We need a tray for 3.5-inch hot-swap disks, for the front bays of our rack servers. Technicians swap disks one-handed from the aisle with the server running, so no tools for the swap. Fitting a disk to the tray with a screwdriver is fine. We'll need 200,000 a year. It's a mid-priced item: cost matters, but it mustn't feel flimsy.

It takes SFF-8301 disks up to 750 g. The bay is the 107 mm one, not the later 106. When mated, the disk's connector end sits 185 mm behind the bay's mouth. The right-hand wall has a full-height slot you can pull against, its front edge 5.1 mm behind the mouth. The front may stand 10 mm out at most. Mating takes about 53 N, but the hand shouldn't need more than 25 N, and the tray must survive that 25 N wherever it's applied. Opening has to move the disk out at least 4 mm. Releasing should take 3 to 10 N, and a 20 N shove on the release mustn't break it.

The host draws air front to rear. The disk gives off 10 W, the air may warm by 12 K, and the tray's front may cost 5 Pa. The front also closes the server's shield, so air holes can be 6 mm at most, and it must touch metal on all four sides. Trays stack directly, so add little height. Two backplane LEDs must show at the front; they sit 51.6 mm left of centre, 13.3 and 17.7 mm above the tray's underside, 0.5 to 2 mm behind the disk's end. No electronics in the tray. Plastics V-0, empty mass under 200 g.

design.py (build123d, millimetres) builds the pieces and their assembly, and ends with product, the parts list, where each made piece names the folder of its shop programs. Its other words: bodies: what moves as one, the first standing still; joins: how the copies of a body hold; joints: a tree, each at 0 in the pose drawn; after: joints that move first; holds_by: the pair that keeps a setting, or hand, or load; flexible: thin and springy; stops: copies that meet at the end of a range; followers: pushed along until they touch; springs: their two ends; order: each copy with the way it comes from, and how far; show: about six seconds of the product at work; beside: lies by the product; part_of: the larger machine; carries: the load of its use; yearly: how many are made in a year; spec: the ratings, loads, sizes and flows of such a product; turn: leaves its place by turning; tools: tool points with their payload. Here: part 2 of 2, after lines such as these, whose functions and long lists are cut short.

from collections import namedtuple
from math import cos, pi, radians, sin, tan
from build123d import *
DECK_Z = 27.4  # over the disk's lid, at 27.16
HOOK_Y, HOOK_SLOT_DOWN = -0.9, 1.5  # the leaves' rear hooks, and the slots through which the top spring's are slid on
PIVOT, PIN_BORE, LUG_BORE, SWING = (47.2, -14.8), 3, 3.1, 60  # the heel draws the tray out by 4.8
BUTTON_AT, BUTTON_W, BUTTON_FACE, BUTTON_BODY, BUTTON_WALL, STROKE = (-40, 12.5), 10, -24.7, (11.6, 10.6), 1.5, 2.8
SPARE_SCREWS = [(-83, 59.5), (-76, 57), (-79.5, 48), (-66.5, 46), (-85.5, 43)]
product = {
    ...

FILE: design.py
    "order": [
        {"put": ["Pan-1"]},
        {"put": ["Film-1"], "from": [0, 0, 1], "travel": 25},
        {"put": ["Rail spring-1"], "from": [-1, 0, 0], "travel": 10},
        {"put": ["Rail spring-2"], "from": [1, 0, 0], "travel": 10},
        {"put": ["Side spring-1"], "from": [-1, 0, 0], "travel": 10},
        {"put": ["Side spring-2"], "from": [1, 0, 0], "travel": 10},
        {"put": ["Light pipes-1"], "path": [[0, -5, 0], [2.3, 0, 0], [0, 37, 0], [4, 0, 20]]},
        {"group": "shield", "steps": [
            {"put": ["Vent wall-1"]},
            {"put": ["Top spring-1"], "turn": {"at": [0, HOOK_Y, DECK_Z], "axis": [-1, 0, 0], "angle": 15}, "path": [[0, 3.5, 0], [0, 0, 10]]}]},
        {"group": "front", "steps": [
            {"put": ["Bezel-1"]},
            {"put": ["Lever spring-1"], "from": [0, -1, 0], "travel": 20},
            {"put": ["Lever-1"], "from": [0, -1, 0], "travel": 25},  # it winds the spring up as it goes in
            {"put": ["Pivot pin-1"], "from": [0, 0, 1], "travel": 30},
            {"put": ["Button-1"], "from": [0, 1, 0], "travel": 30},
            {"put": ["Catch-1"], "path": [[-1.4, 0, 0], [0, 28, 0]]},
            {"put": ["Catch pin-1"], "from": [0, 0, 1], "travel": 25},
            {"put": ["Button spring-1"], "from": [0, 1, 0], "travel": 15},
            {"put": ["@shield"], "from": [0, 1, 0], "travel": 25}]},
        {"put": ["@front"], "from": [0, -1, 0], "travel": 35},
        {"put": ["Bezel screw-3"], "from": [-1, 0, 0], "travel": 15},
        {"put": ["Bezel screw-4"], "from": [1, 0, 0], "travel": 15},
        {"put": ["Bezel screw-1", "Bezel screw-2"], "from": [0, 1, 0], "travel": 15},
        {"put": [f"Disk screw-{k + 1}" for k in range(len(SPARE_SCREWS))], "from": [0, 0, 1], "travel": 10},
    ],
    "beside": [f"Disk screw-{k + 1}" for k in range(len(SPARE_SCREWS))],
    "show": [{"move": {"button": STROKE}, "seconds": 0.7}, {"move": {"lever": 20}, "seconds": 0.4}, {"move": {"button": 0}, "seconds": 0.4},
             {"move": {"lever": SWING}, "seconds": 1.5}, {"move": {"lever": 5}, "seconds": 1.8}, {"move": {"lever": 0}, "seconds": 1.2}],
    "carries": [{"on": ["Film-1"], "newtons": 7.5}],  # the disk, whose screws lead most of this into the rails
    "spec": {"mates": [["Pan-1", "drive 3.5 bay"]],  # rails, springs and claws also meet the server maker's own bay
             "swap": {"pull": [0, -1, 0], "grip": "Lever-1", "release": "button", "tools": False},
             "air": {"in": [0, -1, 0], "watts": 10, "rise": 12}, "grams": 168,
             "work": [{"drive": "button", "by": "finger", "out": "catch", "travel": 11}],
             "loads": [{"joint": "lever", "newtons": 25}, {"joint": "button", "newtons": 20}]},
}
